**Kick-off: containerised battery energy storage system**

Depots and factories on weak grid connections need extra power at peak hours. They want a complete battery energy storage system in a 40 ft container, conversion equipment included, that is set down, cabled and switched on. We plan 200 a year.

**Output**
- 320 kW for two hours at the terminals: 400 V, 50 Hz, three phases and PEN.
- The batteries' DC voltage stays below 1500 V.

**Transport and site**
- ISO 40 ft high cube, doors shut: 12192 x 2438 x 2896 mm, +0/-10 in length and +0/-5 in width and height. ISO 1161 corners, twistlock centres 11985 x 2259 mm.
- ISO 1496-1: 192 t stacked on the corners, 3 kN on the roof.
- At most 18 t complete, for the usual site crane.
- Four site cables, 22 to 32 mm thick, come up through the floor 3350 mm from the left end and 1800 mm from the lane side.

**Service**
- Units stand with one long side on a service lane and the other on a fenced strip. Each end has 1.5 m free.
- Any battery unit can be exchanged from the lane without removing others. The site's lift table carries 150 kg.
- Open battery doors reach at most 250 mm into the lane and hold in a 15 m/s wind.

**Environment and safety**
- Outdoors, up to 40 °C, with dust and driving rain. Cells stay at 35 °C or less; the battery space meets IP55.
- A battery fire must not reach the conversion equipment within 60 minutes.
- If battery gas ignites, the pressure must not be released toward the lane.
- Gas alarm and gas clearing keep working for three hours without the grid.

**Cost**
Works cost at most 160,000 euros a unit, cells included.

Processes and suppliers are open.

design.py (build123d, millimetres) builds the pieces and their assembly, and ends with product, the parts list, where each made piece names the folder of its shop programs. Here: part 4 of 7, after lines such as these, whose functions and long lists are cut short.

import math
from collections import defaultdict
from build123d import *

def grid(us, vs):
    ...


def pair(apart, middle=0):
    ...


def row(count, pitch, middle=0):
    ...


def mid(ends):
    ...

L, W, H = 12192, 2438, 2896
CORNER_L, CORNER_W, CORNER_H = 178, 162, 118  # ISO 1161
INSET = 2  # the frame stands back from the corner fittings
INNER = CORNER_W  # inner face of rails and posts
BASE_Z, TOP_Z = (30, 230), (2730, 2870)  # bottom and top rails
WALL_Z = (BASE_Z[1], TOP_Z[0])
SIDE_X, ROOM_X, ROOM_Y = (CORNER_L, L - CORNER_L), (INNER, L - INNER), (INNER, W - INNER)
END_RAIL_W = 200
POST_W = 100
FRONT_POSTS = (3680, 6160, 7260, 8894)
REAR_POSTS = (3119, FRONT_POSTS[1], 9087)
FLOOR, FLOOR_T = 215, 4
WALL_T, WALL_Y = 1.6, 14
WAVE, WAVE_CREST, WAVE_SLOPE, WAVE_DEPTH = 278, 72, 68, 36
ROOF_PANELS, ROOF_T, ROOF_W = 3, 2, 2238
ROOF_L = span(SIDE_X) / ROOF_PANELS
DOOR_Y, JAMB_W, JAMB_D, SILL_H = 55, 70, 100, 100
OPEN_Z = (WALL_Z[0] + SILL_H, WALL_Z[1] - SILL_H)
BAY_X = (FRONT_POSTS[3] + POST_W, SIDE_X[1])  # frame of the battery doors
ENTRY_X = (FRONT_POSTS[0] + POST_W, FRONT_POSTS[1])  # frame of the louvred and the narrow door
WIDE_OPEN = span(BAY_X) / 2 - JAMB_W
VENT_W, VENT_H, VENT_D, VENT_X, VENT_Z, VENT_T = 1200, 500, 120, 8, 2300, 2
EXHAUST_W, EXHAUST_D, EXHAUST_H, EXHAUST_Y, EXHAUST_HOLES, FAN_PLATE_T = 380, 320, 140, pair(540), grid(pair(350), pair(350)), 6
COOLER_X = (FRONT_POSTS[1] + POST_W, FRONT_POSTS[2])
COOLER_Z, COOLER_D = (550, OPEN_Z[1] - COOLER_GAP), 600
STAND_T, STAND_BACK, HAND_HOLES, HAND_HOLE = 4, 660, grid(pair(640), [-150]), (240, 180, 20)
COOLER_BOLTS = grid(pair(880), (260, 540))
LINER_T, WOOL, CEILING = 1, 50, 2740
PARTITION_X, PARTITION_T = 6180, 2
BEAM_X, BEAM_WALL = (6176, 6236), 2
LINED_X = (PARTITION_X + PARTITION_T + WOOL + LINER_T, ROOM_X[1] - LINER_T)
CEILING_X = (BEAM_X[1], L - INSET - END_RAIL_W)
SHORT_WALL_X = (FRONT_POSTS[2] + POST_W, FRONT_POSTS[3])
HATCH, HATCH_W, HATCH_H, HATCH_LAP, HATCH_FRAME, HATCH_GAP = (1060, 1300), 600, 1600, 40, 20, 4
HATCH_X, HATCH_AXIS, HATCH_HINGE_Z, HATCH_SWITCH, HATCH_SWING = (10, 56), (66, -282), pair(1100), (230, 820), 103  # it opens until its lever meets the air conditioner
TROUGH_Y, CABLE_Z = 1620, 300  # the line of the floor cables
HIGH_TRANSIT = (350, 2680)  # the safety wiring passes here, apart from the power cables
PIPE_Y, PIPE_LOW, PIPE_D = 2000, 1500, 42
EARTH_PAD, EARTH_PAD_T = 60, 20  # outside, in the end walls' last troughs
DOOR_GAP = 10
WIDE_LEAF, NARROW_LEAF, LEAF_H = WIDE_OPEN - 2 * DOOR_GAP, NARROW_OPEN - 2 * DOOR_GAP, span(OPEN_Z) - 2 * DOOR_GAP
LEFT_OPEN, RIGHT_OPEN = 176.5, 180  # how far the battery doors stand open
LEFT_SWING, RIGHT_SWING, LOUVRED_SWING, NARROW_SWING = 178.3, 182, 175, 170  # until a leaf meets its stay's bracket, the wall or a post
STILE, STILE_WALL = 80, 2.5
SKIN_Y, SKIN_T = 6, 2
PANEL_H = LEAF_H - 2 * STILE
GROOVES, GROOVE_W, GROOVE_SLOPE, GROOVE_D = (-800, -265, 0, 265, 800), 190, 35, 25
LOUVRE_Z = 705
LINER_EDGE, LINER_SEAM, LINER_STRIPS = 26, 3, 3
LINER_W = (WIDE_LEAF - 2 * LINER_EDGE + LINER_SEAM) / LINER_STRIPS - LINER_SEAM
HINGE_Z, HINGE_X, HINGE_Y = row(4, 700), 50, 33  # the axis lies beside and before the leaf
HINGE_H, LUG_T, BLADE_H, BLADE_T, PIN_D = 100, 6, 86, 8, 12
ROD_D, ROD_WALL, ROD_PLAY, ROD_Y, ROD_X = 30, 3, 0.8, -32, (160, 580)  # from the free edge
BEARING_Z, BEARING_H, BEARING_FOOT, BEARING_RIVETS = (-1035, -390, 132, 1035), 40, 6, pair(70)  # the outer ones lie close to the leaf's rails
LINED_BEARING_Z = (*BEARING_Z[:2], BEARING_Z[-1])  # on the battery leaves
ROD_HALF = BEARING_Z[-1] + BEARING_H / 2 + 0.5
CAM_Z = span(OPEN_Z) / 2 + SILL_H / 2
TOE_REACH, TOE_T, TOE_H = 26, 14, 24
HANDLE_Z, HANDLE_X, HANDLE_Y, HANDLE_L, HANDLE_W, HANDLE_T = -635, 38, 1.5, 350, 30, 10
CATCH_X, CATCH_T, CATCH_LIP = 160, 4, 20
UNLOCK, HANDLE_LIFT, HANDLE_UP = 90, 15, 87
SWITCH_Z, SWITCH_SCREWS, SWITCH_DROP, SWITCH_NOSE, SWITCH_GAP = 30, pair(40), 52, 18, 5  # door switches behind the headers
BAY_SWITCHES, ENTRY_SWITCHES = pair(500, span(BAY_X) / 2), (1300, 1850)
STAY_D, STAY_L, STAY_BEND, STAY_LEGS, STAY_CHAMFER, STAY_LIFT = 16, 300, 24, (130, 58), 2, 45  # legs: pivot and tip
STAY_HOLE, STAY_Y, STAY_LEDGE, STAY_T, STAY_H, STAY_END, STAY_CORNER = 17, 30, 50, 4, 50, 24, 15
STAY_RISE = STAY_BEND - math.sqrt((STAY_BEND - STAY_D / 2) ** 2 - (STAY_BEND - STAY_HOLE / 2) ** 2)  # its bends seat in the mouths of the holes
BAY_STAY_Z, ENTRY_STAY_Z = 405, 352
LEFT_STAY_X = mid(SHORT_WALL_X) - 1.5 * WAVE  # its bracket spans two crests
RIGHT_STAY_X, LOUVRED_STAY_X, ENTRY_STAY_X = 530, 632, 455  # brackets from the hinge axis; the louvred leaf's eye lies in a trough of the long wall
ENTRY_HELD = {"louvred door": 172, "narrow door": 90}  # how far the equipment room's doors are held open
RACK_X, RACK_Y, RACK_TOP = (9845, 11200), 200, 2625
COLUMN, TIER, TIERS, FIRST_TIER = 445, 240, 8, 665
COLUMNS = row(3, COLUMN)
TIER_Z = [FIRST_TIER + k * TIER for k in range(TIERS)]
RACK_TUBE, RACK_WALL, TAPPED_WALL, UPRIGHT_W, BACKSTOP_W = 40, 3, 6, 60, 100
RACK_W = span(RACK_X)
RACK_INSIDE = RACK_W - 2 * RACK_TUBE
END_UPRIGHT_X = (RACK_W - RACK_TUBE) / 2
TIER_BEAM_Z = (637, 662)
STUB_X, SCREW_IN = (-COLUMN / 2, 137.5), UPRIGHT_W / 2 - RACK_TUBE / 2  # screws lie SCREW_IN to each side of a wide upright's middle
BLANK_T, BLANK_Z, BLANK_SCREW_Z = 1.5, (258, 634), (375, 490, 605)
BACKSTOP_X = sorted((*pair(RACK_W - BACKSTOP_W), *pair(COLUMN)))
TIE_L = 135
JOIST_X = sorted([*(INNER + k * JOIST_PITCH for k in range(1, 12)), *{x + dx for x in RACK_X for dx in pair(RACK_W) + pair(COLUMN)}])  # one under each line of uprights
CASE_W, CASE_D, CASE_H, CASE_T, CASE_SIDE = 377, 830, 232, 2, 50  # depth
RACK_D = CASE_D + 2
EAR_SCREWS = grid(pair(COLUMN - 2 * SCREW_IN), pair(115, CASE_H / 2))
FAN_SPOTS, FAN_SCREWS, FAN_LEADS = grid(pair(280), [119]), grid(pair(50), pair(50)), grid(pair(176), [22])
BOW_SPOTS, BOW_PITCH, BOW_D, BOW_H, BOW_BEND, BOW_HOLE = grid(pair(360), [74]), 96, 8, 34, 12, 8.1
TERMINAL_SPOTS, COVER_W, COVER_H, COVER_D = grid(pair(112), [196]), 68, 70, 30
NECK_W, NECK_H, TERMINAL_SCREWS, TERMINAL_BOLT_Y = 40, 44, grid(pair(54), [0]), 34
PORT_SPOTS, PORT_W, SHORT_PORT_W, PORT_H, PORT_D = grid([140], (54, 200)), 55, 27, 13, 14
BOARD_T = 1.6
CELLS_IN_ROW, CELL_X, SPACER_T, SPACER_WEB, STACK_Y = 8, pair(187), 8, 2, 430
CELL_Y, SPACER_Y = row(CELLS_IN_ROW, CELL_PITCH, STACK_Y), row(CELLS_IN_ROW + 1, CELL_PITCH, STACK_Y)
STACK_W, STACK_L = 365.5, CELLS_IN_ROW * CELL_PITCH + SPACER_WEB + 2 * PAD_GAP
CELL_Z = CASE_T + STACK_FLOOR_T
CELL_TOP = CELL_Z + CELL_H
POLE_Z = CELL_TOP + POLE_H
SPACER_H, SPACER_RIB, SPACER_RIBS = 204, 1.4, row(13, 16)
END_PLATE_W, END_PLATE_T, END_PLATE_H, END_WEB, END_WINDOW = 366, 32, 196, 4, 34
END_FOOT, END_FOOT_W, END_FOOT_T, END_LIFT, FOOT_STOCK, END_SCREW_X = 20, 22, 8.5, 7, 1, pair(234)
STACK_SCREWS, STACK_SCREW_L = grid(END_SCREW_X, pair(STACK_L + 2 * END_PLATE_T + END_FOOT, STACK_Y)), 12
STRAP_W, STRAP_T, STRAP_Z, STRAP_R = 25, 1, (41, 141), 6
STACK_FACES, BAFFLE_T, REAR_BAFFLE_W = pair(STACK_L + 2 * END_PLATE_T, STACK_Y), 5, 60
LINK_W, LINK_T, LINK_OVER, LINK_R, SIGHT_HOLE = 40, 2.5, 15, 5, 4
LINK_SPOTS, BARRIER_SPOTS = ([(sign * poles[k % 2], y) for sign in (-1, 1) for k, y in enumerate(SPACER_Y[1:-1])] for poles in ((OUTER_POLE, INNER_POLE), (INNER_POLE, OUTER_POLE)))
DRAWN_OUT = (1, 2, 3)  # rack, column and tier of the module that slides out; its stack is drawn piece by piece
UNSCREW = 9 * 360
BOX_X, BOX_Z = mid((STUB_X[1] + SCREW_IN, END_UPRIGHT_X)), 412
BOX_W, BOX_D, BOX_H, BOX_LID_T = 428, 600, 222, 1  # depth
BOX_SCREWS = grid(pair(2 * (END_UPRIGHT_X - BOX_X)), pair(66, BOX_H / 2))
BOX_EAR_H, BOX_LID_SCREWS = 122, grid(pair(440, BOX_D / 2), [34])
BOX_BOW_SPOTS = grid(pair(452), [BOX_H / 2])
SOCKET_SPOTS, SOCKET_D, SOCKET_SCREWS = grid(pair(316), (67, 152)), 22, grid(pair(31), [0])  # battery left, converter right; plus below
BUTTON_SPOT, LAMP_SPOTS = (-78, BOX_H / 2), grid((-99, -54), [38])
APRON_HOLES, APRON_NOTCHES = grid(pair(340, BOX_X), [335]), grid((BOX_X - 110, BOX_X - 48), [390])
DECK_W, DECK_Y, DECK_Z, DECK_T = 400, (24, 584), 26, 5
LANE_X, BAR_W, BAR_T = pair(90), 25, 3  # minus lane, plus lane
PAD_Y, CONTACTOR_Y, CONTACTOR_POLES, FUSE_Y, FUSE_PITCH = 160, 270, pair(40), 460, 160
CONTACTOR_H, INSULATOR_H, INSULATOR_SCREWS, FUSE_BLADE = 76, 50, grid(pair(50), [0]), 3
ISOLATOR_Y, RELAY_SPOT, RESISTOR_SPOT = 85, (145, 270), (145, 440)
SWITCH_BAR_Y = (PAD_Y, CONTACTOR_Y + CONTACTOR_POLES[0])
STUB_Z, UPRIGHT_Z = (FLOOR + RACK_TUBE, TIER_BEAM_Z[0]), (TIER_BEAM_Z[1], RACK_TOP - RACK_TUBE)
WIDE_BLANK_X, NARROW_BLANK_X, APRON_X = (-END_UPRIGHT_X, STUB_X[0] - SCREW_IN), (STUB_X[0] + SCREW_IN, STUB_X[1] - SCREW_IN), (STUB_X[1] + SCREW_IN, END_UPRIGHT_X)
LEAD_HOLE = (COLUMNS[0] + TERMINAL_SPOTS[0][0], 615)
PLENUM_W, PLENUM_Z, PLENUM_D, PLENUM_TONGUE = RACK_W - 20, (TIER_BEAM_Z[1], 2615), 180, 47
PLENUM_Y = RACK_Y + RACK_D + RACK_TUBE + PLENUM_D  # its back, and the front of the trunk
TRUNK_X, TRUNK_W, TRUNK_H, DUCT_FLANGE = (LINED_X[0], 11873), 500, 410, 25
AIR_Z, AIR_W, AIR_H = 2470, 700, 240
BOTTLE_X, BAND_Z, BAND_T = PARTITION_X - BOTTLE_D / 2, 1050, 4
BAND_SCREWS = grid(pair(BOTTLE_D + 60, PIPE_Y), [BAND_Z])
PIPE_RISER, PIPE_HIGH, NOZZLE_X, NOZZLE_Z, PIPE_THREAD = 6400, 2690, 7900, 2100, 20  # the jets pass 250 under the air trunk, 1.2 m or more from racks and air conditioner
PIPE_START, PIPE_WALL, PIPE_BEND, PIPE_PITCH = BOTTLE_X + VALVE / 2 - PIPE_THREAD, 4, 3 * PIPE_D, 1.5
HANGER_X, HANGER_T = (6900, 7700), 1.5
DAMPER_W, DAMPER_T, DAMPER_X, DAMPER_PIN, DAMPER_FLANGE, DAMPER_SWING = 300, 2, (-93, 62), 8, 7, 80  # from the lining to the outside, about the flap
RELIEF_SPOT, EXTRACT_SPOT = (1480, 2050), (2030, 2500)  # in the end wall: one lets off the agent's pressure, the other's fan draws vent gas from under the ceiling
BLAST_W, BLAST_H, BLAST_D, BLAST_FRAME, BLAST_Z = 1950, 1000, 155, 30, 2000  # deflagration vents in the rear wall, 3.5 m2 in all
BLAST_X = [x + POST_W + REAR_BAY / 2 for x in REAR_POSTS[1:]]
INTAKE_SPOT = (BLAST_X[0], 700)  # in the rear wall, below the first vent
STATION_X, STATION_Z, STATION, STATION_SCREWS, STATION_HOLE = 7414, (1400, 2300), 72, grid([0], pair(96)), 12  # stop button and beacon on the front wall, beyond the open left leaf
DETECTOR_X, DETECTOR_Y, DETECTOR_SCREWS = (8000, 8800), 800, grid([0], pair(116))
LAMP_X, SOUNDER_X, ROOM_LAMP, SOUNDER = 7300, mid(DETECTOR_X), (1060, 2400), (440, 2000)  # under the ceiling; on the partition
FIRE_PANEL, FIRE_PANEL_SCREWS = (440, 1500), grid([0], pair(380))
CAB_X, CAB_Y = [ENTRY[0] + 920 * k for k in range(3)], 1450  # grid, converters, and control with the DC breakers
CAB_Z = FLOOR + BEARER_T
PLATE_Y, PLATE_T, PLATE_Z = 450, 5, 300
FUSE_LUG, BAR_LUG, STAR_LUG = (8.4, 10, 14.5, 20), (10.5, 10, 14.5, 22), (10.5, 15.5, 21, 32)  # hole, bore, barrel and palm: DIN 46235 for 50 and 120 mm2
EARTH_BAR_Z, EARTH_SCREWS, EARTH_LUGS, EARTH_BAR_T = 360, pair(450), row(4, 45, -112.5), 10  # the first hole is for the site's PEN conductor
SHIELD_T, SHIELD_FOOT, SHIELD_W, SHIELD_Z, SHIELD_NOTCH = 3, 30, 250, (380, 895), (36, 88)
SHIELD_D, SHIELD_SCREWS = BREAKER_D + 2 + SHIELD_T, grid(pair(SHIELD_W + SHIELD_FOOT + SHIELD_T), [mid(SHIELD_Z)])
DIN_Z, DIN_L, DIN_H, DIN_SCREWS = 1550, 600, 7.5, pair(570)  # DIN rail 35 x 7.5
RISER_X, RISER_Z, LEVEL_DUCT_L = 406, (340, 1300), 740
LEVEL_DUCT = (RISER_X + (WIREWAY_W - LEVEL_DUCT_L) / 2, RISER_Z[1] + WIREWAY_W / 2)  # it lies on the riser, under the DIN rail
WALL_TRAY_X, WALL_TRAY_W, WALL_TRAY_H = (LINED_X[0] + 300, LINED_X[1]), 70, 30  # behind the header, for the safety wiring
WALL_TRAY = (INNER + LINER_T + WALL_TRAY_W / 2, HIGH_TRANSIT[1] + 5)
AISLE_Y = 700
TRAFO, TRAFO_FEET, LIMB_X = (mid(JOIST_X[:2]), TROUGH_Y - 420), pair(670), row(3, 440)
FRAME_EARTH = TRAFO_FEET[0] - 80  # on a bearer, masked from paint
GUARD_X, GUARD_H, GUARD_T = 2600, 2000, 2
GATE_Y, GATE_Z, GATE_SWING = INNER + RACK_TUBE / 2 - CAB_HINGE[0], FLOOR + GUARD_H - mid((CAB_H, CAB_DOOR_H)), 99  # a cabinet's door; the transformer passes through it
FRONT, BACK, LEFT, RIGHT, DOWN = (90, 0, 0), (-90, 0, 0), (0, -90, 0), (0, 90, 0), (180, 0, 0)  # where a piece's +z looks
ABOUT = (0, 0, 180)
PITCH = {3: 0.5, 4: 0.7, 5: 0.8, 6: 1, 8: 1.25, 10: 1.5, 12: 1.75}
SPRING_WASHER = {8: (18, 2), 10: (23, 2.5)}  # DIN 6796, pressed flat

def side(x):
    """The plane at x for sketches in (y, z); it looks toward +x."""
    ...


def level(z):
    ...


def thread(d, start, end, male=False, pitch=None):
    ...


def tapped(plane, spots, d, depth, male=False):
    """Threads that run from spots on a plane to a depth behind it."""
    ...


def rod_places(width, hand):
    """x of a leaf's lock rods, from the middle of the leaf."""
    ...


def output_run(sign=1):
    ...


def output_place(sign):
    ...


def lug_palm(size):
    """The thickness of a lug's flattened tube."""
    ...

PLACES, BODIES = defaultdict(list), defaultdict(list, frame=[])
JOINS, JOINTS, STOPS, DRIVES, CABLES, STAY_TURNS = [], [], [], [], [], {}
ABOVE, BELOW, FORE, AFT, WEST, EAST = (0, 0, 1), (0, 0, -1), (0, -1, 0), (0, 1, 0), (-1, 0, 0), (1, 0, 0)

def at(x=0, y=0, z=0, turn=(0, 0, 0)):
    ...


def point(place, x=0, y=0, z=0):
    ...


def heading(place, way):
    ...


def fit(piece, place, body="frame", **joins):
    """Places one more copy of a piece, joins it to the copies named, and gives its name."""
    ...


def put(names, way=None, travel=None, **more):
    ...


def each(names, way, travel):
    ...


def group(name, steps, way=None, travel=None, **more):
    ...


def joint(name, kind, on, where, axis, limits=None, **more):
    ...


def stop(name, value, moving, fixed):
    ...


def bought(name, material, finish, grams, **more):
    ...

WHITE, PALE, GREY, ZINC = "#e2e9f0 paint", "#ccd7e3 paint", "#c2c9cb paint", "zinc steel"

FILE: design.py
def lay_shell():
    """The welded box, still open at the top. Gives its steps and the members that other modules are welded to."""
    ends = ((0, 0, 1, 0), (L, 0, -1, 0), (L, W, 1, 180), (0, W, -1, 180))
    hands = {1: "left", -1: "right"}
    feet = [fit(f"Bottom {hands[hand]} corner", at(x, y, 0, (0, 0, turn))) for x, y, hand, turn in ends]
    side_y = (INSET, ROOM_Y[1])
    along, across = ((0, 1), (3, 2)), ((0, 3), (1, 2))
    rails = [fit("Bottom side rail", at(CORNER_L, y, BASE_Z[0]), weld=[feet[k] for k in ks]) for y, ks in zip(side_y, along)]
    sills = [fit("Bottom end rail", at(x, INNER, BASE_Z[0], (0, 0, 90)), weld=[feet[k] for k in ks]) for x, ks in zip((INNER, L - INSET), across)]
    joists = [fit("Cross member", at(x, INNER, FLOOR - FLOOR_T), weld=rails) for x in JOIST_X]
    seam = JOIST_X.index(L / 2)
    floors = [fit(piece, at(x, INNER, FLOOR - FLOOR_T), weld=rails + under) for piece, x, under in (("Entry floor plate", INNER, [sills[0], *joists[:seam + 1]]), ("Floor plate", L / 2, [*joists[seam:], sills[1]]))]
    corners = [fit("Corner post", at(SIDE_X[1] if x else INSET, ROOM_Y[1] if y else INSET, CORNER_H), weld=[foot, rails[y > 0], sills[x > 0]]) for (x, y, _, _), foot in zip(ends, feet)]
    fronts = [fit("Wall post", at(x, INSET, WALL_Z[0]), weld=rails[0]) for x in FRONT_POSTS]
    rears = [fit("Wall post", at(x, ROOM_Y[1], WALL_Z[0]), weld=rails[1]) for x in REAR_POSTS]
    steps = [put(rails[0]), put(feet[0], WEST, 50), put(feet[1], EAST, 50), put(sills, AFT, 50), put(joists, AFT, 50), put(rails[1], AFT, 50), put(feet[2:], AFT, 200),
             *each(floors, ABOVE, 100), put(corners + fronts + rears, ABOVE, 200)]

    # Door frames
    frames = {}
    for name, (x0, x1), posts in (("Battery", BAY_X, (fronts[3], corners[1])), ("Entry", ENTRY_X, fronts[:2])):
        sill = fit(f"{name} sill", at(x0, DOOR_Y, WALL_Z[0]), weld=[rails[0], *posts])
        jambs = [fit("Jamb", at(x, DOOR_Y, OPEN_Z[0]), weld=[sill, post]) for x, post in zip((x0, x1 - JAMB_W), posts)]
        mullion = [fit("Mullion", at(x0 + JAMB_W + WIDE_OPEN, DOOR_Y, OPEN_Z[0]), weld=sill)] if name == "Entry" else []
        header = fit(f"{name} header", at(x0, DOOR_Y, OPEN_Z[1]), weld=[*jambs, *mullion, *posts])
        frames[name] = {"sill": sill, "header": header, "jambs": jambs, "posts": posts}
        steps += [put(sill, FORE, 200), put(jambs + mullion, FORE, 200), put(header, FORE, 200)]

    # Walls
    def wall(piece, place, rail, posts):
        return fit(piece, place * Pos(0, 0, WALL_Z[0]), weld=[rail, *posts])

    rear_posts = [corners[3], *rears, corners[2]]
    front_walls = [wall("Long wall", at(CORNER_L, WALL_Y), rails[0], (corners[0], fronts[0])), wall("Short wall", at(SHORT_WALL_X[0], DOOR_Y), rails[0], fronts[2:])]
    rear_pieces = ("Equipment rear wall", "Equipment rear wall", "Intake rear wall", "Battery rear wall")
    rear_walls = [wall(piece, at(x, W - WALL_Y, 0, ABOUT), rails[1], rear_posts[k:k + 2]) for k, (piece, x) in enumerate(zip(rear_pieces, (*REAR_POSTS, SIDE_X[1])))]
    end_walls = [wall("Vented end wall", at(WALL_Y, ROOM_Y[1], 0, (0, 0, -90)), sills[0], corners[::3]), wall("End wall", at(L - WALL_Y, INNER, 0, (0, 0, 90)), sills[1], corners[1:3])]
    inset, z = WALL_Y + WAVE_DEPTH, WALL_Z[0] + EARTH_PAD / 2
    seats = (at(inset, ROOM_Y[0] + EARTH_PAD, z, LEFT), at(L - inset, ROOM_Y[1] - EARTH_PAD, z, RIGHT))
    pads = [fit("Earth pad", seat, weld=[sill, end]) for seat, sill, end in zip(seats, sills, end_walls)]
    vent = fit("Vent box", side(VENT_X) * Pos(W / 2, VENT_Z), weld=end_walls[0])
    fan_plate = fit("Fan plate", side(VENT_X + VENT_D) * Pos(W / 2, VENT_Z), weld=vent)
    stand = fit("Cooler stand", at(mid(COOLER_X), 0, COOLER_Z[0]), weld=[rails[0], floors[1], *fronts[1:3]])
    lintel = fit("Cooler lintel", at(COOLER_X[0], INSET, OPEN_Z[1]), weld=fronts[1:3])
    steps += [put(front_walls, FORE, 200), put(rear_walls, AFT, 200), put(end_walls[0], WEST, 200), put(end_walls[1], EAST, 200), put(pads[0], WEST, 100), put(pads[1], EAST, 100),
              put(vent, WEST, 200), put(fan_plate, path=[[200, 0, 0], [0, 0, 1000]]), put(stand, ABOVE, H), put(lintel, FORE, 200)]

    # Top frame
    heads = [fit(f"Top {hands[hand]} corner", at(x, y, H, (0, 0, turn)), weld=post) for (x, y, hand, turn), post in zip(ends, corners)]
    under = ([*fronts, *front_walls, lintel, *(f["header"] for f in frames.values())], [*rears, *rear_walls])
    tops = [fit("Top side rail", at(CORNER_L, y, TOP_Z[0]), weld=[*(heads[k] for k in ks), *(corners[k] for k in ks), *others]) for y, ks, others in zip(side_y, along, under)]
    top_ends = [fit("Top end rail", at(x, INNER, TOP_Z[0], (0, 0, 90)), weld=[*(heads[k] for k in ks), end]) for x, ks, end in zip((INSET + END_RAIL_W, L - INSET), across, end_walls)]
    steps += [put(heads, ABOVE, 200), put(tops, ABOVE, 200), put(top_ends, ABOVE, 200)]

    # Lining: slabs bonded to the backs of stitch-welded sheets
    def line(name, sheet_at, slab_at, welds, inward):
        sheet = fit(f"{name} liner", sheet_at, weld=welds)
        slab = fit(f"{name} insulation", slab_at, glue=sheet)
        return group(sheet.lower(), [put(sheet), put(slab, [-v for v in inward], 100)], path=[[200 * v for v in inward], [0, 0, H]])

    steps += line("End", at(LINED_X[1], INNER, FLOOR), at(ROOM_X[1], INNER, WALL_Z[0]), [floors[1], sills[1]], WEST)
    steps += line("Front", at(SHORT_WALL_X[0] - POST_W / 2, INNER, FLOOR), at(SHORT_WALL_X[0], INNER - WOOL, WALL_Z[0]), fronts[2:], AFT)
    rear_liner = fit("Rear liner", at(LINED_X[0], ROOM_Y[1] - LINER_T, FLOOR), weld=[rails[1], *rears[1:]])
    slabs = [fit(piece, at(x + POST_W, ROOM_Y[1], WALL_Z[0]), glue=rear_liner) for piece, x in zip(("Intake insulation", "Rear insulation"), REAR_POSTS[1:])]
    steps += group("rear lining", [put(rear_liner), put(slabs, AFT, 100)], path=[[0, -200, 0], [-200, 0, 0], [0, 0, H]])
    steps.append(put([fit("Deflagration vent", at(x, ROOM_Y[1] - LINER_T, BLAST_Z), weld=rear) for x, rear in zip(BLAST_X, rear_walls[2:])], AFT, 300))
    partition = fit("Partition", at(PARTITION_X), weld=[floors[1], fronts[1], rears[1]])
    slab = fit("Partition insulation", at(PARTITION_X + PARTITION_T), glue=partition)
    cover = fit("Partition liner", at(LINED_X[0] - LINER_T), weld=[floors[1], fronts[1], rears[1]])
    beam = fit("Roof beam", at(BEAM_X[1], INNER, CEILING, (0, 0, 90)), weld=[*tops, partition])
    doorway = at(PARTITION_X, *HATCH)
    hatch = [fit("Hatch", doorway, "hatch"), fit("Hatch frame", doorway, weld=partition)]
    stop(joint("hatch", "hinge", "frame", point(doorway, *HATCH_AXIS), BELOW, (0, HATCH_SWING), holds_by=hatch), 0, *hatch)
    steps += [*each([partition, slab, cover, beam], ABOVE, H), put(hatch, path=[[-200, 0, 0], [0, 0, H]])]
    return steps, {"floors": floors, "tops": tops, "top ends": top_ends, "vent": vent, "long wall": front_walls[0], "short wall": front_walls[1], "intake wall": rear_walls[2], "end wall": end_walls[1], "cooler bay": [*fronts[1:3], lintel], **frames}


def lay_ceiling(shell, ducts):
    tray = fit("Wall tray", at(WALL_TRAY_X[0], *WALL_TRAY), weld=["Front liner-1", "End liner-1"])
    pipe = fit("Agent pipe", at(PIPE_START, PIPE_Y, PIPE_LOW))
    sheet = fit("Ceiling liner", at(CEILING_X[0], INNER, CEILING), weld=[*shell["tops"], shell["top ends"][1], *ducts])
    hangers = [fit("Pipe hanger", Location(Plane((x, PIPE_Y, CEILING), FORE, EAST)), weld=sheet) for x in HANGER_X]
    slab = fit("Ceiling insulation", at(CEILING_X[0], INNER, CEILING + LINER_T), glue=sheet)
    return [put(tray, path=[[-100, 0, 0], [0, 0, 400]]), put(pipe, path=[[250, 0, 0], [0, 0, 1500]]), put(sheet, ABOVE, 200),
            *(put(hanger, path=past_cooler(x)) for hanger, x in zip(hangers, HANGER_X)), put(slab, ABOVE, 200)]


def lay_roof(shell, posts):
    panels = []
    for x in row(ROOF_PANELS, ROOF_L, L / 2):
        panels.append(fit("Roof panel", at(x, W / 2, TOP_Z[1]), weld=shell["tops"] + panels[-1:]))
    JOINS.extend([panel, rail, "weld"] for panel, rail in zip((panels[0], panels[-1]), shell["top ends"]))
    JOINS.extend([post, panels[0], "weld"] for post in posts)
    return each(panels, ABOVE, 100)


def wool(w, h, t=WOOL, also=""):
    return bought(f"rock wool slab {t} thick, 80 kg/m3, cut to {w:g} x {h:g}{also}", "rock wool", "#c9b765 paint", round(w * h * t * 8e-5))


def lay_lock(door, leaf, shut, skin, frame, x, hand, free, heights):
    """One lock rod with its handle and keepers. On an open door it is unlocked and its handle hangs."""
    number = len(PLACES["Lock rod"]) + 1
    rod_body, handle_body = f"lock rod {number}", f"handle {number}"
    handed = Rot(0, 0 if hand > 0 else 180, 0)
    axis = leaf * Pos(x, ROD_Y)
    turned = axis * Rot(0, 0, hand * UNLOCK * free)
    pivot = turned * Pos(-hand * HANDLE_X, HANDLE_Y, HANDLE_Z) * handed
    rod = fit("Lock rod", turned, rod_body)
    hub = fit("Handle hub", pivot, rod_body, weld=rod)
    cams = [fit("Lock cam", turned * Rot(0, 0, 0 if hand > 0 else 180) * Rot(flip, 0, 0) * Pos(0, 0, ROD_HALF), rod_body, weld=rod) for flip in (180, 0)]
    handle = fit("Lock handle", pivot * Rot(0, -90 * hand * free, 0) * Pos(0, -HANDLE_T / 2 - 0.25), handle_body)
    pin = fit("Handle rivet", pivot * at(0, HANDLE_T / 2, 0, BACK), rod_body)
    bearings = [fit("Rod bearing", axis * Pos(0, 0, z) * handed, door) for z in heights]
    rivets = [fit("Lock gear rivet", leaf * at(x + dx, SKIN_Y - BEARING_FOOT, z, FRONT), door) for dx, z in grid(BEARING_RIVETS, heights)]
    catch = fit("Handle catch", leaf * Pos(x - hand * CATCH_X, SKIN_Y, HANDLE_Z - HANDLE_W / 2), door, weld=skin)
    keepers = [fit("Keeper", shut * Pos(x, ROD_Y, z) * handed, weld=frame[on]) for z, on in ((-CAM_Z, "sill"), (CAM_Z, "header"))]
    out = heading(pivot, FORE)
    over_cam = {"at": point(axis), "axis": list(ABOVE), "angle": hand * (UNLOCK * free - 180)}
    gear = [put(rod), put(hub, heading(pivot, WEST), 30), put(cams[0], BELOW, 30), put(cams[1], ABOVE, 30),  # it is galvanised here
            put(bearings[0], BELOW, 250, turn=over_cam), *(put(bearing, ABOVE, 1700, turn=over_cam) for bearing in bearings[1:]), put(handle, out, 40), put(pin, out, 40)]
    off = heading(leaf, FORE)
    steps = [*group(rod_body, gear, off, 150), put(rivets, off, 100), put(catch, path=[[0, 0, -120], [150 * v for v in off]])]  # catch and keepers are welded to suit
    return steps, keepers, (rod_body, handle_body, axis, pivot, handle, catch)


def lay_stay(door, hinge, hand, opened, held, member, anchor):
    """The battery leaves are hooked, and the others' stays parked. Leaves that fold back are held by their outer faces, the narrow one from behind the sill.
    The right leaf and the louvred one carry their brackets, as the walls that they are hooked to have no room for them inside the envelope.
    Gives the steps before the leaf, on it and after it, the stay, its bracket, its eye and its pivot."""
    wall, on_wall, way = anchor
    outside = held > 90
    aboard = outside and (hand < 0 or not opened)
    height = (BAY_STAY_Z if outside else ENTRY_STAY_Z) - mid(OPEN_Z)
    on_leaf = at(hand * (RIGHT_STAY_X if opened else LOUVRED_STAY_X), HINGE_Y, height) if outside else at(0, HINGE_Y + STILE, height, ABOUT)
    sides = [("frame", wall, on_wall, on_wall), (door, member, *(hinge * Rot(0, 0, -hand * angle) * on_leaf for angle in (opened, held)))]
    (carrier, seat, back, held_back), (other, eye_seat, face, held_face) = sides[::-1 if aboard else 1]
    parked = Rot(0, 0, 0 if (hand > 0) == outside else 180) * Pos(-STAY_L / 2, 0, STAY_RISE)
    pivot, held_pivot = (place * Pos(0, -STAY_Y) * parked for place in (back, held_back))
    x, y, _ = point(held_face.inverse() * held_pivot)
    along = Pos(x - hand * math.sqrt(STAY_L ** 2 - (y + STAY_Y) ** 2), 0)
    u, v, _ = point(held_pivot.inverse() * held_face * along, 0, -STAY_Y)
    swing = round(math.degrees(math.atan2(v, u)), 2)
    name = f"{door} stay"
    STAY_TURNS[door] = -swing if opened else swing
    over_sill = at() if outside else at(0, 0, -STAY_T, (0, 180, 0))
    bracket, eye = fit("Stay bracket", back, carrier, weld=seat), fit("Stay eye", face * along * over_sill, other, weld=eye_seat)
    stay = fit("Door stay", pivot * Rot(0, 0, swing if opened else 0), name)
    collar = fit("Stay collar", pivot * Pos(0, 0, -STAY_RISE - STAY_H - STAY_LIFT), name, weld=stay)
    stop(f"{name}.slide", 0, stay, bracket)
    stop(f"{name}.slide", STAY_LIFT, collar, bracket)
    hung = group(name, [put(bracket), put(stay, ABOVE, STAY_LEGS[0]), put(collar, BELOW, 40)], path=way)
    if opened:  # the eye is slipped over the tip and welded to suit
        slipped = put(eye, path=[[0, 0, -100], *way])
        steps = ([], [], [*hung, slipped]) if aboard else (hung, [], [slipped])
    else:
        fitted = [put(eye, heading(face, FORE), 60)]
        steps = (fitted, hung, []) if aboard else (hung, fitted, [])
    return steps, stay, bracket, eye, (carrier, point(pivot))


def lifted(doors, share=1):
    return {f"{door} stay.slide": share * STAY_LIFT for door in doors}


def swung_over(doors, share=1):
    return {f"{door} stay.turn": share * STAY_TURNS[door] for door in doors}


def lay_door(door, skin_piece, frame, hinge_x, hand, width, opened, widest, anchor):
    """A leaf hinged on its left (hand 1) or right (hand -1); it stands open by opened and goes as far as widest. anchor: the copy and face that its stay holds on to, and the way there.
    Gives the steps before the shell is painted, and those after."""
    size = "Wide" if width == WIDE_LEAF else "Narrow"
    hinge = at(hinge_x, DOOR_Y - HINGE_Y, mid(OPEN_Z))
    swung = hinge * Rot(0, 0, -hand * opened)
    middle = Pos(hand * (HINGE_X + width / 2), HINGE_Y)
    leaf, shut = swung * middle, hinge * middle
    handed = Rot(0, 0 if hand > 0 else 180, 0)
    out, inward = heading(leaf, FORE), heading(leaf, AFT)
    stiles = [fit("Door stile", leaf * Pos(x, 0, -LEAF_H / 2), door) for x in (-width / 2, width / 2 - STILE)]
    rails = [fit(f"{size} door rail", leaf * Pos(STILE - width / 2, 0, z), door, weld=stiles) for z in (-LEAF_H / 2, PANEL_H / 2)]
    skin = fit(skin_piece, leaf * Pos(0, SKIN_Y), door, weld=stiles + rails)
    blades = [fit("Hinge blade", swung * Pos(0, 0, z) * handed, door, weld=stiles[hand < 0]) for z in HINGE_Z]
    held = opened or ENTRY_HELD[door]
    (before, on_leaf, after), stay, bracket, eye, stay_pivot = lay_stay(door, hinge, hand, opened, held, rails[0] if held > 90 else stiles[hand < 0], anchor)
    steps = [put(stiles[0]), put(rails, out, 100), put(stiles[1], out, 100), put(skin, out, 100), put(blades, out, 100), *on_leaf]
    if skin_piece == "Louvred door skin":
        steps.append(lay_louvre(leaf * at(0, SKIN_Y, LOUVRE_Z, FRONT), skin, door))
    keepers, locks = [], []
    for x in rod_places(width, hand):
        more, ends, lock = lay_lock(door, leaf, shut, skin, frame, x, hand, opened > 0, LINED_BEARING_Z if opened else BEARING_Z)
        steps, keepers, locks = steps + more, keepers + ends, locks + [lock]
    if opened:
        liners = [fit("Door edge liner", leaf * at(x, STILE, 0, (0, 180 * k, 0)), door, weld=[*rails, stiles[k]]) for k, x in enumerate(pair(2 * (LINER_W + LINER_SEAM)))]
        liners.append(fit("Door middle liner", leaf * Pos(0, STILE), door, weld=rails))
        slab = fit("Door insulation", leaf * Pos(STILE - width / 2, SKIN_Y + GROOVE_D + SKIN_T, -PANEL_H / 2), door, glue=skin)
        steps += [put(slab, inward, 100), put(liners, inward, 50)]
    gasket = fit(skin_piece.replace("skin", "gasket"), leaf * handed, door, glue=stiles + rails)

    # Each blade rests on the lower ear of its lug
    rise = (HINGE_H - BLADE_H) / 2 - LUG_T
    lugs = [fit("Hinge lug", hinge * Pos(0, 0, z + rise) * handed, weld=frame["jambs"][hand < 0]) for z in HINGE_Z]
    pins = [fit("Hinge pin", hinge * Pos(0, 0, z + rise + HINGE_H / 2), weld=lug) for z, lug in zip(HINGE_Z, lugs)]

    # Positive turns open, unlock and lift
    hang = 90 if opened else 0
    unlocked = {name: value for rod, handle, *_ in locks for name, value in ((handle, HANDLE_UP), (rod, UNLOCK))}
    unhooked = swung_over([door])
    closed = unhooked | {door: -opened} if opened else {}
    joint(door, "hinge", "frame", point(hinge), (0, 0, -hand), (-opened, widest - opened), **({"after": unhooked, "holds_by": [stay, eye]} if opened else {"after": unlocked}))
    joint(f"{door} stay", "turn-slide", *stay_pivot, ABOVE, range={"slide": [0, STAY_LIFT], "turn": sorted((0, STAY_TURNS[door]))},
          after=({} if opened else unlocked | {door: held}) | lifted([door]), holds_by=[stay, bracket])
    for rod, handle, axis, pivot, grip, catch in locks:
        joint(rod, "hinge", door, point(axis), (0, 0, hand), (-hang, UNLOCK - hang), after=closed | {handle: hang + HANDLE_LIFT})
        joint(handle, "hinge", rod, point(pivot), heading(pivot, (0, hand, 0)), (0, hang + HANDLE_UP), holds_by="hand", **({"after": closed} if opened else {}))
        if not opened:
            stop(handle, 0, grip, catch)
    stop(door, -opened, blades[0], frame["jambs"][hand < 0])
    welded = [put(lugs, FORE, 100), *before]
    hung = [*group(door, steps, FORE, 300), put(pins, path=[[0, 0, 110], [0, -100, 0]]),
            *(put(keepers[k::2], path=[[0, 0, z], [-hand * 100, 0, 0], [0, -100, 0]]) for k, z in enumerate(pair(2 * TOE_H + 4))), *after]
    sealed = [put(gasket, in_place="threaded")]  # the band is led round the leaf, behind the rods and blades
    return (welded + hung, sealed) if opened else (welded, hung + sealed)


def lay_louvre(place, panel, body="frame"):
    return put(fit("Louvre", place, body, weld=panel), heading(place, ABOVE), 100)

def lay_doors(shell):
    offset = JAMB_W + DOOR_GAP - HINGE_X
    switches = [fit("Door switch", at(x0 + x, DOOR_Y + JAMB_D, OPEN_Z[1] + SWITCH_Z, ABOUT) * Rot(*FRONT)) for x0, xs in ((BAY_X[0], BAY_SWITCHES), (ENTRY_X[0], ENTRY_SWITCHES)) for x in xs]
    left, right, louvred, narrow = BAY_X[0] + offset, BAY_X[1] - offset, ENTRY_X[0] + offset, ENTRY_X[1] - offset
    on_wall = (shell["short wall"], at(LEFT_STAY_X, DOOR_Y, BAY_STAY_Z), [[0, -400, 0]])
    on_end = (shell["end wall"], at(L - WALL_Y - WAVE_DEPTH, 0, BAY_STAY_Z, (0, 0, 90)), [[100, 0, 0], [0, W, 0]])
    on_long_wall = (shell["long wall"], at(0, WALL_Y + WAVE_DEPTH, BAY_STAY_Z), [[0, -400, 0]])
    on_sill = (shell["Entry"]["sill"], at(narrow - ENTRY_STAY_X, DOOR_Y + JAMB_D, ENTRY_STAY_Z, ABOUT), [[0, 0, 200], [0, -400, 0]])
    welded, fitted = zip(lay_door("left battery door", "Left door skin", shell["Battery"], left, 1, WIDE_LEAF, LEFT_OPEN, LEFT_SWING, on_wall),
                         lay_door("right battery door", "Right door skin", shell["Battery"], right, -1, WIDE_LEAF, RIGHT_OPEN, RIGHT_SWING, on_end),
                         lay_door("louvred door", "Louvred door skin", shell["Entry"], louvred, 1, WIDE_LEAF, 0, LOUVRED_SWING, on_long_wall),
                         lay_door("narrow door", "Narrow door skin", shell["Entry"], narrow, -1, NARROW_LEAF, 0, NARROW_SWING, on_sill))
    return sum(welded, []), sum(fitted, [put(switches, path=[[0, 10, 0], [0, 0, -100], [0, -300, 0]])])


def facing(x=0, z=0, y=0):
    return at(x, y, z, FRONT)


def lay_rack(rack, shell):
    floor = shell["floors"][1]
    ends = [fit("End upright", rack * Pos(x, 0, FLOOR), weld=floor) for x in pair(2 * END_UPRIGHT_X)]
    base, top = (fit("Rack beam", rack * Pos(-RACK_INSIDE / 2, 0, z), weld=ends) for z in (FLOOR, UPRIGHT_Z[1]))
    stubs = [fit("Stub upright", rack * Pos(x, 0, STUB_Z[0]), weld=base) for x in STUB_X]
    tier = fit("Tier beam", rack * Pos(-RACK_INSIDE / 2, 0, TIER_BEAM_Z[0]), weld=ends + stubs)
    middles = [fit("Middle upright", rack * Pos(x, 0, UPRIGHT_Z[0]), weld=[tier, top]) for x in pair(COLUMN)]
    backs = [fit("Back upright", rack * Pos(x - BACKSTOP_W / 2, RACK_D, FLOOR), weld=floor) for x in BACKSTOP_X]
    back_beam = fit("Rack beam", rack * Pos(-RACK_INSIDE / 2, RACK_D, UPRIGHT_Z[1]), weld=backs)
    fronts = [ends[0], *middles, ends[1]]
    rails = [fit("Rail ladder", rack * at(x, mid((RACK_TUBE, RACK_D)), 0, (0, 0, 180 * k)), weld=[fronts[column + k], backs[column + k]])
             for column, middle in enumerate(COLUMNS) for k, x in enumerate(pair(COLUMN - UPRIGHT_W, middle))]
    runner = fit("Box runner", rack * Pos(BOX_X, mid((RACK_TUBE, BOX_D)), FLOOR), weld=floor)
    beside = ["End upright-2"] if len(PLACES["Tier beam"]) > 1 else []  # the racks are welded side by side, and share the tie there
    tied = list(zip(pair(2 * END_UPRIGHT_X), ends))[len(beside):]
    ties = [fit("Rack tie", rack * Pos(x - RACK_TUBE / 2, RACK_TUBE - TIE_L, RACK_TOP), weld=[end, shell["Battery"]["header"]]) for x, end in tied]
    JOINS.extend([[base, floor, "weld"], *([ends[0], other, "weld"] for other in beside)])
    frame = [put(base), put(ends, FORE, 50), put(stubs, FORE, 50), put(tier, FORE, 50), put(middles, FORE, 50), put(top, FORE, 50), put(rails, AFT, 50), put(backs, AFT, 50), put(back_beam, ABOVE, 50)]
    return [put(runner, ABOVE, H), *group(f"rack {len(PLACES['Tier beam'])}", frame, ABOVE, H), put(ties, FORE, 300)], backs


def lay_open_stack(slot, body):
    """The stack piece by piece. Current runs back along the left row, over the bridge and forward along the right one."""
    floor = fit("Stack floor", slot * Pos(0, STACK_Y, CASE_T), body)
    ends = [slot * at(0, SPACER_Y[0], CELL_Z, ABOUT), slot * at(0, SPACER_Y[-1], CELL_Z)]
    spacers = [fit("End spacer", place, body, glue=floor) for place in ends]
    pads = [fit("Pressure pad", place * at(0, SPACER_WEB / 2, SPACER_H / 2, BACK), body, glue=spacer) for place, spacer in zip(ends, spacers)]
    spacers[1:1] = [fit("Cell spacer", slot * Pos(0, y, CELL_Z), body) for y in SPACER_Y[1:-1]]
    cells = {(x > 0, k): fit("Cell", slot * at(x, y, CELL_Z, (0, 0, 180 * (k % 2))), body, glue=[floor, *spacers[k:k + 2]]) for x in CELL_X for k, y in enumerate(CELL_Y)}
    plates = [fit("End plate", slot * at(0, y, CASE_T, (0, 0, 180 * k)), body, glue=pads[k]) for k, y in enumerate(pair(STACK_L, STACK_Y))]
    straps = [fit("Stack strap", slot * Pos(0, STACK_Y, z), body, clamp=plates) for z in STRAP_Z]
    baffles = [fit("Front baffle", slot * facing(y=STACK_FACES[0]), body, glue=plates[0]),
               fit("Rear baffle", slot * at(0, STACK_FACES[1], CASE_T + mid((END_LIFT, END_PLATE_H)), BACK), body, glue=plates[1])]
    links = [fit("Cell link", slot * Pos(x, y, POLE_Z), body, weld=[cells[x > 0, SPACER_Y.index(y) - k] for k in (0, 1)]) for x, y in LINK_SPOTS]
    links.append(fit("Bridge link", slot * at(0, CELL_Y[-1], POLE_Z, (0, 0, 90)), body, weld=[cells[right, CELLS_IN_ROW - 1] for right in (False, True)]))
    links += [fit("Output bar", slot * output_place(sign), body, weld=cells[sign > 0, 0]) for sign in (-1, 1)]
    sensing = fit("Sensing board", slot * Pos(0, 0, CELL_TOP), body, glue=cells.values())
    cover = fit("Stack cover", slot * Pos(0, 0, CELL_TOP), body, snap=spacers)
    screws = [fit("Stack screw", slot * Pos(x, y, CASE_T + END_FOOT_T), body) for x, y in STACK_SCREWS]
    screws += [fit("Terminal bolt", slot * Pos(*output_run(sign)[1], POLE_Z + LINK_T), body) for sign in (-1, 1)]
    steps = [put(floor), put(spacers, ABOVE, 250), put(cells.values(), ABOVE, 250), *each([pads[0], plates[0]], FORE, 50), *each([pads[1], plates[1]], AFT, 50), *each(straps, ABOVE, 250),
             put(baffles[0], FORE, 50), put(baffles[1], AFT, 50), put(sensing, ABOVE, 30), put(links, ABOVE, 30)]  # the links are laser welded to the poles of the strapped stack
    return [*group("open stack", steps, ABOVE, 300), put(screws, ABOVE, 300), put(cover, ABOVE, 50)]


def lay_module(slot, drawn_out):
    body = "battery module" if drawn_out else "frame"
    face = slot * Pos(0, -CASE_T)
    tray = fit("Module tray", slot, body)
    fittings = [fit("Module fan", face * facing(*spot), body) for spot in FAN_SPOTS]
    fittings += [fit(piece, face * facing(*spot), body) for piece, spot in zip(("Plus terminal", "Minus terminal"), TERMINAL_SPOTS)]
    bows = [fit("Bow handle", face * facing(*spot), body, weld=tray) for spot in BOW_SPOTS]
    housing = fit("Monitor housing", face * facing(), body, snap=tray)
    board = fit("Monitoring board", face * facing(y=PORT_D + BOARD_T), body, snap=housing)
    stack = lay_open_stack(slot, body) if drawn_out else [put(fit("Cell stack", slot), ABOVE, 300)]
    lid = fit("Module lid", slot, body, snap=tray)
    steps = [put(tray), put(bows, FORE, 20), put(fittings, FORE, 60), *group(board.lower(), [put(housing), put(board, AFT, 20)], path=[[0, 70, 0], [0, 0, 250]]), *stack, put(lid, ABOVE, 250)]
    holders = [f"module screw {k + 1}" if drawn_out else "frame" for k in range(len(EAR_SCREWS))]
    screws = [fit("Panel screw", face * facing(*spot), holder) for spot, holder in zip(EAR_SCREWS, holders)]
    if drawn_out:
        for holder, (x, z) in zip(holders, EAR_SCREWS):
            joint(holder, "screw", "frame", point(face, x, 0, z), FORE, (0, UNSCREW), pitch=PITCH[6], comes_out=True)
        joint(body, "slide", "frame", point(slot), FORE, (0, CASE_D), comes_out=True, after=dict.fromkeys(holders, UNSCREW))
    return group(f"module {len(PLACES['Module tray'])}", steps, FORE, 1200), screws


def lay_box(rack):
    box = rack * Pos(BOX_X, 0, BOX_Z)
    face, on_deck = box * Pos(0, -CASE_T), box * Pos(0, 0, DECK_Z)
    case = fit("Box case", box)
    number = len(PLACES["Box case"])
    deck = fit("Box deck", box, weld=case)
    bows = [fit("Bow handle", face * facing(*spot), weld=case) for spot in BOX_BOW_SPOTS]
    poles = ("Plus", "Minus") * 2
    fittings = [fit(f"{pole} socket", face * facing(*spot)) for pole, spot in zip(poles, SOCKET_SPOTS)]
    plugs = [fit(f"{pole} plug", face * plug_place(spot), snap=socket) for pole, spot, socket in zip(poles, SOCKET_SPOTS, fittings)]
    fittings += [fit("Reset button", face * facing(*BUTTON_SPOT), snap=case), *(fit("Status lamp", face * facing(*spot), snap=case) for spot in LAMP_SPOTS)]
    housing = fit("Cluster housing", face * facing(), snap=case)
    board = fit("Cluster board", face * facing(y=PORT_D + BOARD_T), snap=housing)
    isolator = fit("Isolator", on_deck * Pos(0, ISOLATOR_Y))
    units = [isolator, fit("Precharge relay", on_deck * Pos(*RELAY_SPOT)), fit("Precharge resistor", on_deck * Pos(*RESISTOR_SPOT))]
    units += [fit("Contactor", on_deck * Pos(x, CONTACTOR_Y)) for x in LANE_X]
    units += [fit("Small insulator", on_deck * Pos(x, y)) for x, y in grid(LANE_X, pair(FUSE_PITCH, FUSE_Y))]
    fuses = [fit("Fuse", on_deck * Pos(x, FUSE_Y, INSULATOR_H)) for x in LANE_X]
    bars = [fit("Shunt", on_deck * Pos(LANE_X[0], mid(SWITCH_BAR_Y), CONTACTOR_H)), *(fit("Fuse bar", on_deck * Pos(x, 0)) for x in LANE_X)]
    switch_bar = fit("Switch bar", on_deck * Pos(LANE_X[1], mid(SWITCH_BAR_Y), CONTACTOR_H))
    sensor = fit("Current sensor", on_deck * Pos(LANE_X[1], mid(SWITCH_BAR_Y), CONTACTOR_H), clamp=switch_bar)
    blade = INSULATOR_H + FUSE_BLADE
    lugs = [fit("Fuse lug", box * fuse_lug(x)) for x in LANE_X]
    bolts = [fit("Terminal bolt", on_deck * Pos(x, y, CONTACTOR_H + BAR_T)) for x, y in grid(LANE_X, (*SWITCH_BAR_Y, CONTACTOR_Y + CONTACTOR_POLES[1]))]
    bolts += [fit("Fuse bolt", on_deck * Pos(x, y, blade + t)) for x in LANE_X for y, t in zip(pair(FUSE_PITCH, FUSE_Y), (BAR_T, lug_palm(FUSE_LUG)))]
    lid = fit("Box lid", box)
    lid_screws = [[fit("Small screw", box * at(x, y, z, turn)) for y, z in BOX_LID_SCREWS] for x, turn in zip(pair(BOX_W + 2 * BOX_LID_T), (LEFT, RIGHT))]
    handle = fit("Isolator handle", face * facing(0, BOX_H / 2, -0.5), f"isolator {number}")
    joint(f"isolator {number}", "hinge", "frame", point(face, 0, 0, BOX_H / 2), AFT, (0, 90), holds_by=[handle, isolator])
    steps = [put(case), put(deck, ABOVE, 250), put(bows, FORE, 20), put(fittings, FORE, 40),
             *group(board.lower(), [put(housing), put(board, AFT, 20)], path=[[0, 20, 0], [0, 0, 150]]), put(units, ABOVE, 250), put(fuses, ABOVE, 250), put(bars + lugs, ABOVE, 250),
             *group(sensor.lower(), [put(switch_bar), put(sensor, AFT, 80)], ABOVE, 250), put(bolts, ABOVE, 250), put(handle, FORE, 80),
             put(lid, ABOVE, 250), put(lid_screws[0], WEST, 60), put(lid_screws[1], EAST, 60)]
    panels = [fit(piece, rack) for piece in ("Wide blank", "Narrow blank", "Cable apron")]
    screws = [fit("Panel screw", face * facing(*spot)) for spot in BOX_SCREWS]
    screws += [fit("Panel screw", rack * facing(x, z, -BLANK_T)) for x, z in grid(WIDE_BLANK_X + NARROW_BLANK_X, BLANK_SCREW_Z) + grid(APRON_X, BLANK_SCREW_Z[:1])]
    grommets = [fit(piece, rack * facing(*spot, -BLANK_T / 2)) for piece, spots in (("Lead grommet", [LEAD_HOLE]), ("Apron grommet", APRON_HOLES)) for spot in spots]
    return [put(panels, path=[[0, -20, 0], [0, 0, 100], [0, -400, 0]]), put(grommets, FORE, 400), *group(f"box {number}", steps, FORE, 1000), put(screws, FORE, 400), put(plugs, FORE, 400)]


def fuse_lug(lane):
    """On a fuse's rear blade, its barrel toward the near side of the box."""
    return at(lane, FUSE_Y + FUSE_PITCH / 2, DECK_Z + INSULATOR_H + FUSE_BLADE, (0, 0, math.copysign(90, lane)))


def plug_place(spot):
    """The upper plugs are swivelled so that their cables pass the lower ones."""
    x, z = spot
    return facing(x, z) * Rot(0, 0, math.copysign(28, x) if z > BOX_H / 2 else 0)


def lay_batteries(racks):
    steps, screws = [step for rack in racks for step in lay_box(rack)], []
    for tier, z in enumerate(TIER_Z):
        for number, rack in enumerate(racks):
            for column, x in enumerate(COLUMNS):
                more, four = lay_module(rack * Pos(x, 0, z), (number, column, tier) == DRAWN_OUT)
                steps, screws = steps + more, screws + four
    return steps + [put(screws, FORE, 400)]


def own_screws(spots, d=5, depth=6):
    return tapped(level(0), spots, d, depth, male=True)


def own_tapping_screws(spots, d=5, pitch=1.6):
    return [thread(d, (x, y, 0), (x, y, -6), True, -pitch) for x, y in spots]


def bus_bolt_entry(d, length, grams):
    return bought(f"hexagon screw M{d}x{length} 8.8 with captive conical washer, DIN 6900-5", "steel", ZINC, grams, threads=own_screws([(0, 0)], d, length - SPRING_WASHER[d][1]))


def terminal_entry(colour, finish):
    tongue = Plane((0, POLE_Z - TERMINAL_SPOTS[0][1], -TERMINAL_BOLT_Y - CASE_T), z_dir=AFT)
    return bought(f"feed-through battery terminal M8, tinned, 1500 V 250 A, {colour} cover, with two M4 screws", "PA6-GF30 V0", finish, 150,
                  threads=own_screws(TERMINAL_SCREWS, 4, 5) + tapped(tongue, [(0, 0)], 8, 16))


def insulator_entry(m):
    return bought(f"busbar post insulator 50 high, M{m} insert, 1500 V, with foot and two M5 screws", "BMC", "red plastic", 130, threads=own_screws(INSULATOR_SCREWS) + tapped(level(INSULATOR_H), [(0, 0)], m, 17.5))


def lay_ducts(backs):
    """The partition closes the supply duct's near end, a cap the trunk's far one."""
    plenums = [fit("Plenum", facing(x, mid(PLENUM_Z), PLENUM_Y), weld=posts[::3]) for x, posts in zip(RACK_X, backs)]
    trunk = fit("Trunk duct", at(mid(TRUNK_X), PLENUM_Y + TRUNK_W / 2, CEILING - TRUNK_H), weld=plenums)
    supply = fit("Supply duct", at(TRUNK_X[0], PLENUM_Y + TRUNK_W / 2, CEILING - TRUNK_H), weld=trunk)
    cap = fit("Trunk cap", at(TRUNK_X[1], PLENUM_Y, CEILING - TRUNK_H), weld=trunk)
    lower = fit("Branch duct half", at(mid(COOLER_X), PLENUM_Y, AIR_Z), weld=supply)
    upper = fit("Branch duct half", at(mid(COOLER_X), PLENUM_Y, AIR_Z, (0, 180, 0)), weld=[supply, lower])
    duct = [put(trunk), put(supply, WEST, 50), put(cap, EAST, 50), *each([lower, upper], FORE, 700)]
    return [put(plenums, path=[[0, 80, 0], [0, 0, H]]), *group("duct", duct, path=[[20, 0, 0], [0, 0, 800]])], [supply, trunk]


def through_door(x, y, lift=180, aisle=AISLE_Y):
    """The way of what is carried in at the louvred door: up off its seat, into the aisle, along it and out."""
    return [[0, 0, lift], [0, aisle - y, 0], [ENTRY_X[0] + JAMB_W + WIDE_OPEN / 2 - x, 0, 0], [0, -1400, 0]]


def past_cooler(x):
    """The way of what hangs high in the battery room, and comes in at the air conditioner's opening."""
    return [[0, 0, -900], [mid(COOLER_X) - x, 0, 0], [0, -W, 0]]


def on_partition(y, z, out=0):
    return Location(Plane((PARTITION_X - out, y, z), FORE, WEST))


def lay_cooling(shell):
    place = at(mid(COOLER_X), INSET, COOLER_Z[0])
    cooler = [fit("Air conditioner", place), fit("Condenser grille", place)]
    bolts = [fit("Anchor bolt", at(mid(COOLER_X) + x, y, COOLER_Z[0] - STAND_T, DOWN)) for x, y in COOLER_BOLTS]
    seal = fit("Cooler seal", at(mid(COOLER_X), WALL_Y, COOLER_Z[0]), glue=shell["cooler bay"])
    gap = mid((BAY_X[0] + JAMB_W, RACK_X[0] - RACK_W / 2)) - mid(COOLER_X)
    ways = [[[0, 0, z], [hole - x, 0, 0], [0, STAND_BACK, 0], [gap - hole, 0, 0], [0, -W, 0]] for (hole, z), (x, _) in zip(HAND_HOLES, COOLER_BOLTS[::2])]
    return [put(cooler, FORE, 700), put(bolts[:2], path=ways[0]), put(bolts[2:], path=ways[1]), put(seal, FORE, 100)]


def lay_fan(kind, name, seat, way):
    unit, inward = [fit(f"{kind} fan motor", seat), fit(f"{kind} fan rotor", seat, name)], heading(seat, ABOVE)
    DRIVES.append({"joint": joint(name, "hinge", "frame", point(seat), inward), "by": unit, "rated": 0.6, "peak": 1.2, "speed": 8400, "brake": False})
    return put(unit, path=[[200 * v for v in inward], *way])


def lay_fans():
    plate, flange = VENT_X + VENT_D + FAN_PLATE_T, LINED_X[1] - DAMPER_FLANGE
    fans = [lay_fan("Exhaust", f"exhaust fan {number}", side(plate) * Pos(W / 2 + y, VENT_Z), through_door(plate + 200, W / 2 + y, -900, GATE_Y)) for number, y in enumerate(EXHAUST_Y, 1)]
    return [*fans, lay_fan("Extraction", "extraction fan", Location(Plane((flange, *EXTRACT_SPOT), FORE, WEST)), past_cooler(flange - 200))]


def lay_damper(kind, name, lining, wall, **more):
    """It goes in from the room, and is welded to the wall from outside."""
    place = lining * Pos(-DAMPER_X[0], 0)
    pin = place * Pos(0, 0, DAMPER_W / 2 - DAMPER_PIN)
    unit = [fit(f"{kind} sleeve", place, weld=wall), fit(f"{kind} flap", pin, name)]
    stop(joint(name, "hinge", "frame", point(pin), heading(pin, FORE), (0, DAMPER_SWING), **more), 0, *reversed(unit))
    if kind == "Shutter":
        DRIVES.append({"joint": name, "by": unit, "rated": 5, "peak": 5, "speed": 10, "brake": True})
    return put(unit, path=[[300 * v for v in heading(place, WEST)], [0, 0, H]])


def lay_dampers(shell):
    """On a gas alarm both shutters open and the fan sweeps the battery room. They shut while the agent is released and held; then the sweep goes on."""
    return [lay_damper("Relief", "relief flap", at(LINED_X[1], *RELIEF_SPOT), shell["end wall"], holds_by="load"),
            lay_damper("Shutter", "outlet shutter", at(LINED_X[1], *EXTRACT_SPOT), shell["end wall"]),
            lay_damper("Shutter", "inlet shutter", at(INTAKE_SPOT[0], ROOM_Y[1] - LINER_T, INTAKE_SPOT[1], (0, 0, 90)), shell["intake wall"]),
            lay_louvre(Location(Plane((VENT_X, W / 2, VENT_Z), FORE, WEST)), shell["vent"])]


def lay_fire():
    ceiling = dict(zip(("Smoke and heat detector", "Gas detector", "Room lamp", "Sounder"), (*DETECTOR_X, LAMP_X, SOUNDER_X)))
    steps = [put(fit(piece, at(x, DETECTOR_Y, CEILING, DOWN)), path=past_cooler(x)) for piece, x in ceiling.items()]
    steps.append(put(fit("Nozzle", at(NOZZLE_X, PIPE_Y, NOZZLE_Z)), path=past_cooler(NOZZLE_X)))
    steps.append(put(fit("Agent cylinder", at(BOTTLE_X, PIPE_Y, FLOOR)), path=[[-200, 0, 0], *through_door(BOTTLE_X - 200, PIPE_Y)]))
    wall = (("Fire panel", FIRE_PANEL), ("Cable transit", (TROUGH_Y, CABLE_Z)), ("Cable transit", HIGH_TRANSIT), ("Room lamp", ROOM_LAMP), ("Sounder", SOUNDER))
    fittings = {fit("Cylinder band", at(PARTITION_X, PIPE_Y, BAND_Z, (0, 0, 90))): (PIPE_Y, BAND_Z)} | {fit(piece, on_partition(*spot)): spot for piece, spot in wall}
    steps += [put(name, path=[[-600, 0, 0], *through_door(PARTITION_X - 600, y, mid(OPEN_Z) - z)]) for name, (y, z) in fittings.items()]
    screws = [fit("Tapping screw", on_partition(y, z, BAND_T)) for y, z in BAND_SCREWS]
    outside = [fit(piece, facing(STATION_X, z, DOOR_Y + WAVE_DEPTH)) for piece, z in zip(("Stop station", "Beacon"), STATION_Z)]
    return steps + [put(screws, WEST, 40), put(outside, FORE, 300)]


CABINET_NAMES, CABINETS = ("grid", "converter", "control"), [at(x, CAB_Y, CAB_Z) for x in CAB_X]
GATE = at(GUARD_X, GATE_Y, GATE_Z, (0, 0, 90))


def on_plate(cabinet, x, z, out=0):
    return cabinet * facing(x, z, PLATE_Y - out)


def lay_rail(cabinet, devices):
    rail = fit("DIN rail", on_plate(cabinet, 0, DIN_Z))
    ducts = [fit("Upright wiring duct", on_plate(cabinet, RISER_X, mid(RISER_Z)) * Rot(0, 0, 90)), fit("Level wiring duct", on_plate(cabinet, *LEVEL_DUCT))]
    snapped = [fit(piece, on_plate(cabinet, x, DIN_Z, DIN_H), snap=rail) for piece, x in devices]
    return [put(duct, path=[[0, -250, 0], [-LEVEL_DUCT[0], 0, 0], [0, -350, 0]]) for duct in ducts] + each([rail, snapped], FORE, 600)


def lay_shield(cabinet):
    screws = [fit("Mounting screw", on_plate(cabinet, x, z, SHIELD_T)) for x, z in SHIELD_SCREWS]
    return each([fit("Grid shield", cabinet * Pos(0, PLATE_Y)), screws], FORE, 600)


def lay_lug(piece, size, place):
    return fit(piece, place), fit("Tap bolt", place * Pos(0, 0, lug_palm(size)))


EARTHED = [(piece, size, on_plate(CABINETS[0], x, EARTH_BAR_Z, EARTH_BAR_T)) for (piece, size), x in zip((("Star lug", STAR_LUG), *[("Bar lug", BAR_LUG)] * 2), EARTH_LUGS[1:])]
FRAME_LUG = at(TRAFO[0] + TRAFO_FEET[1], TRAFO[1] + FRAME_EARTH, CAB_Z, (0, 0, 90))
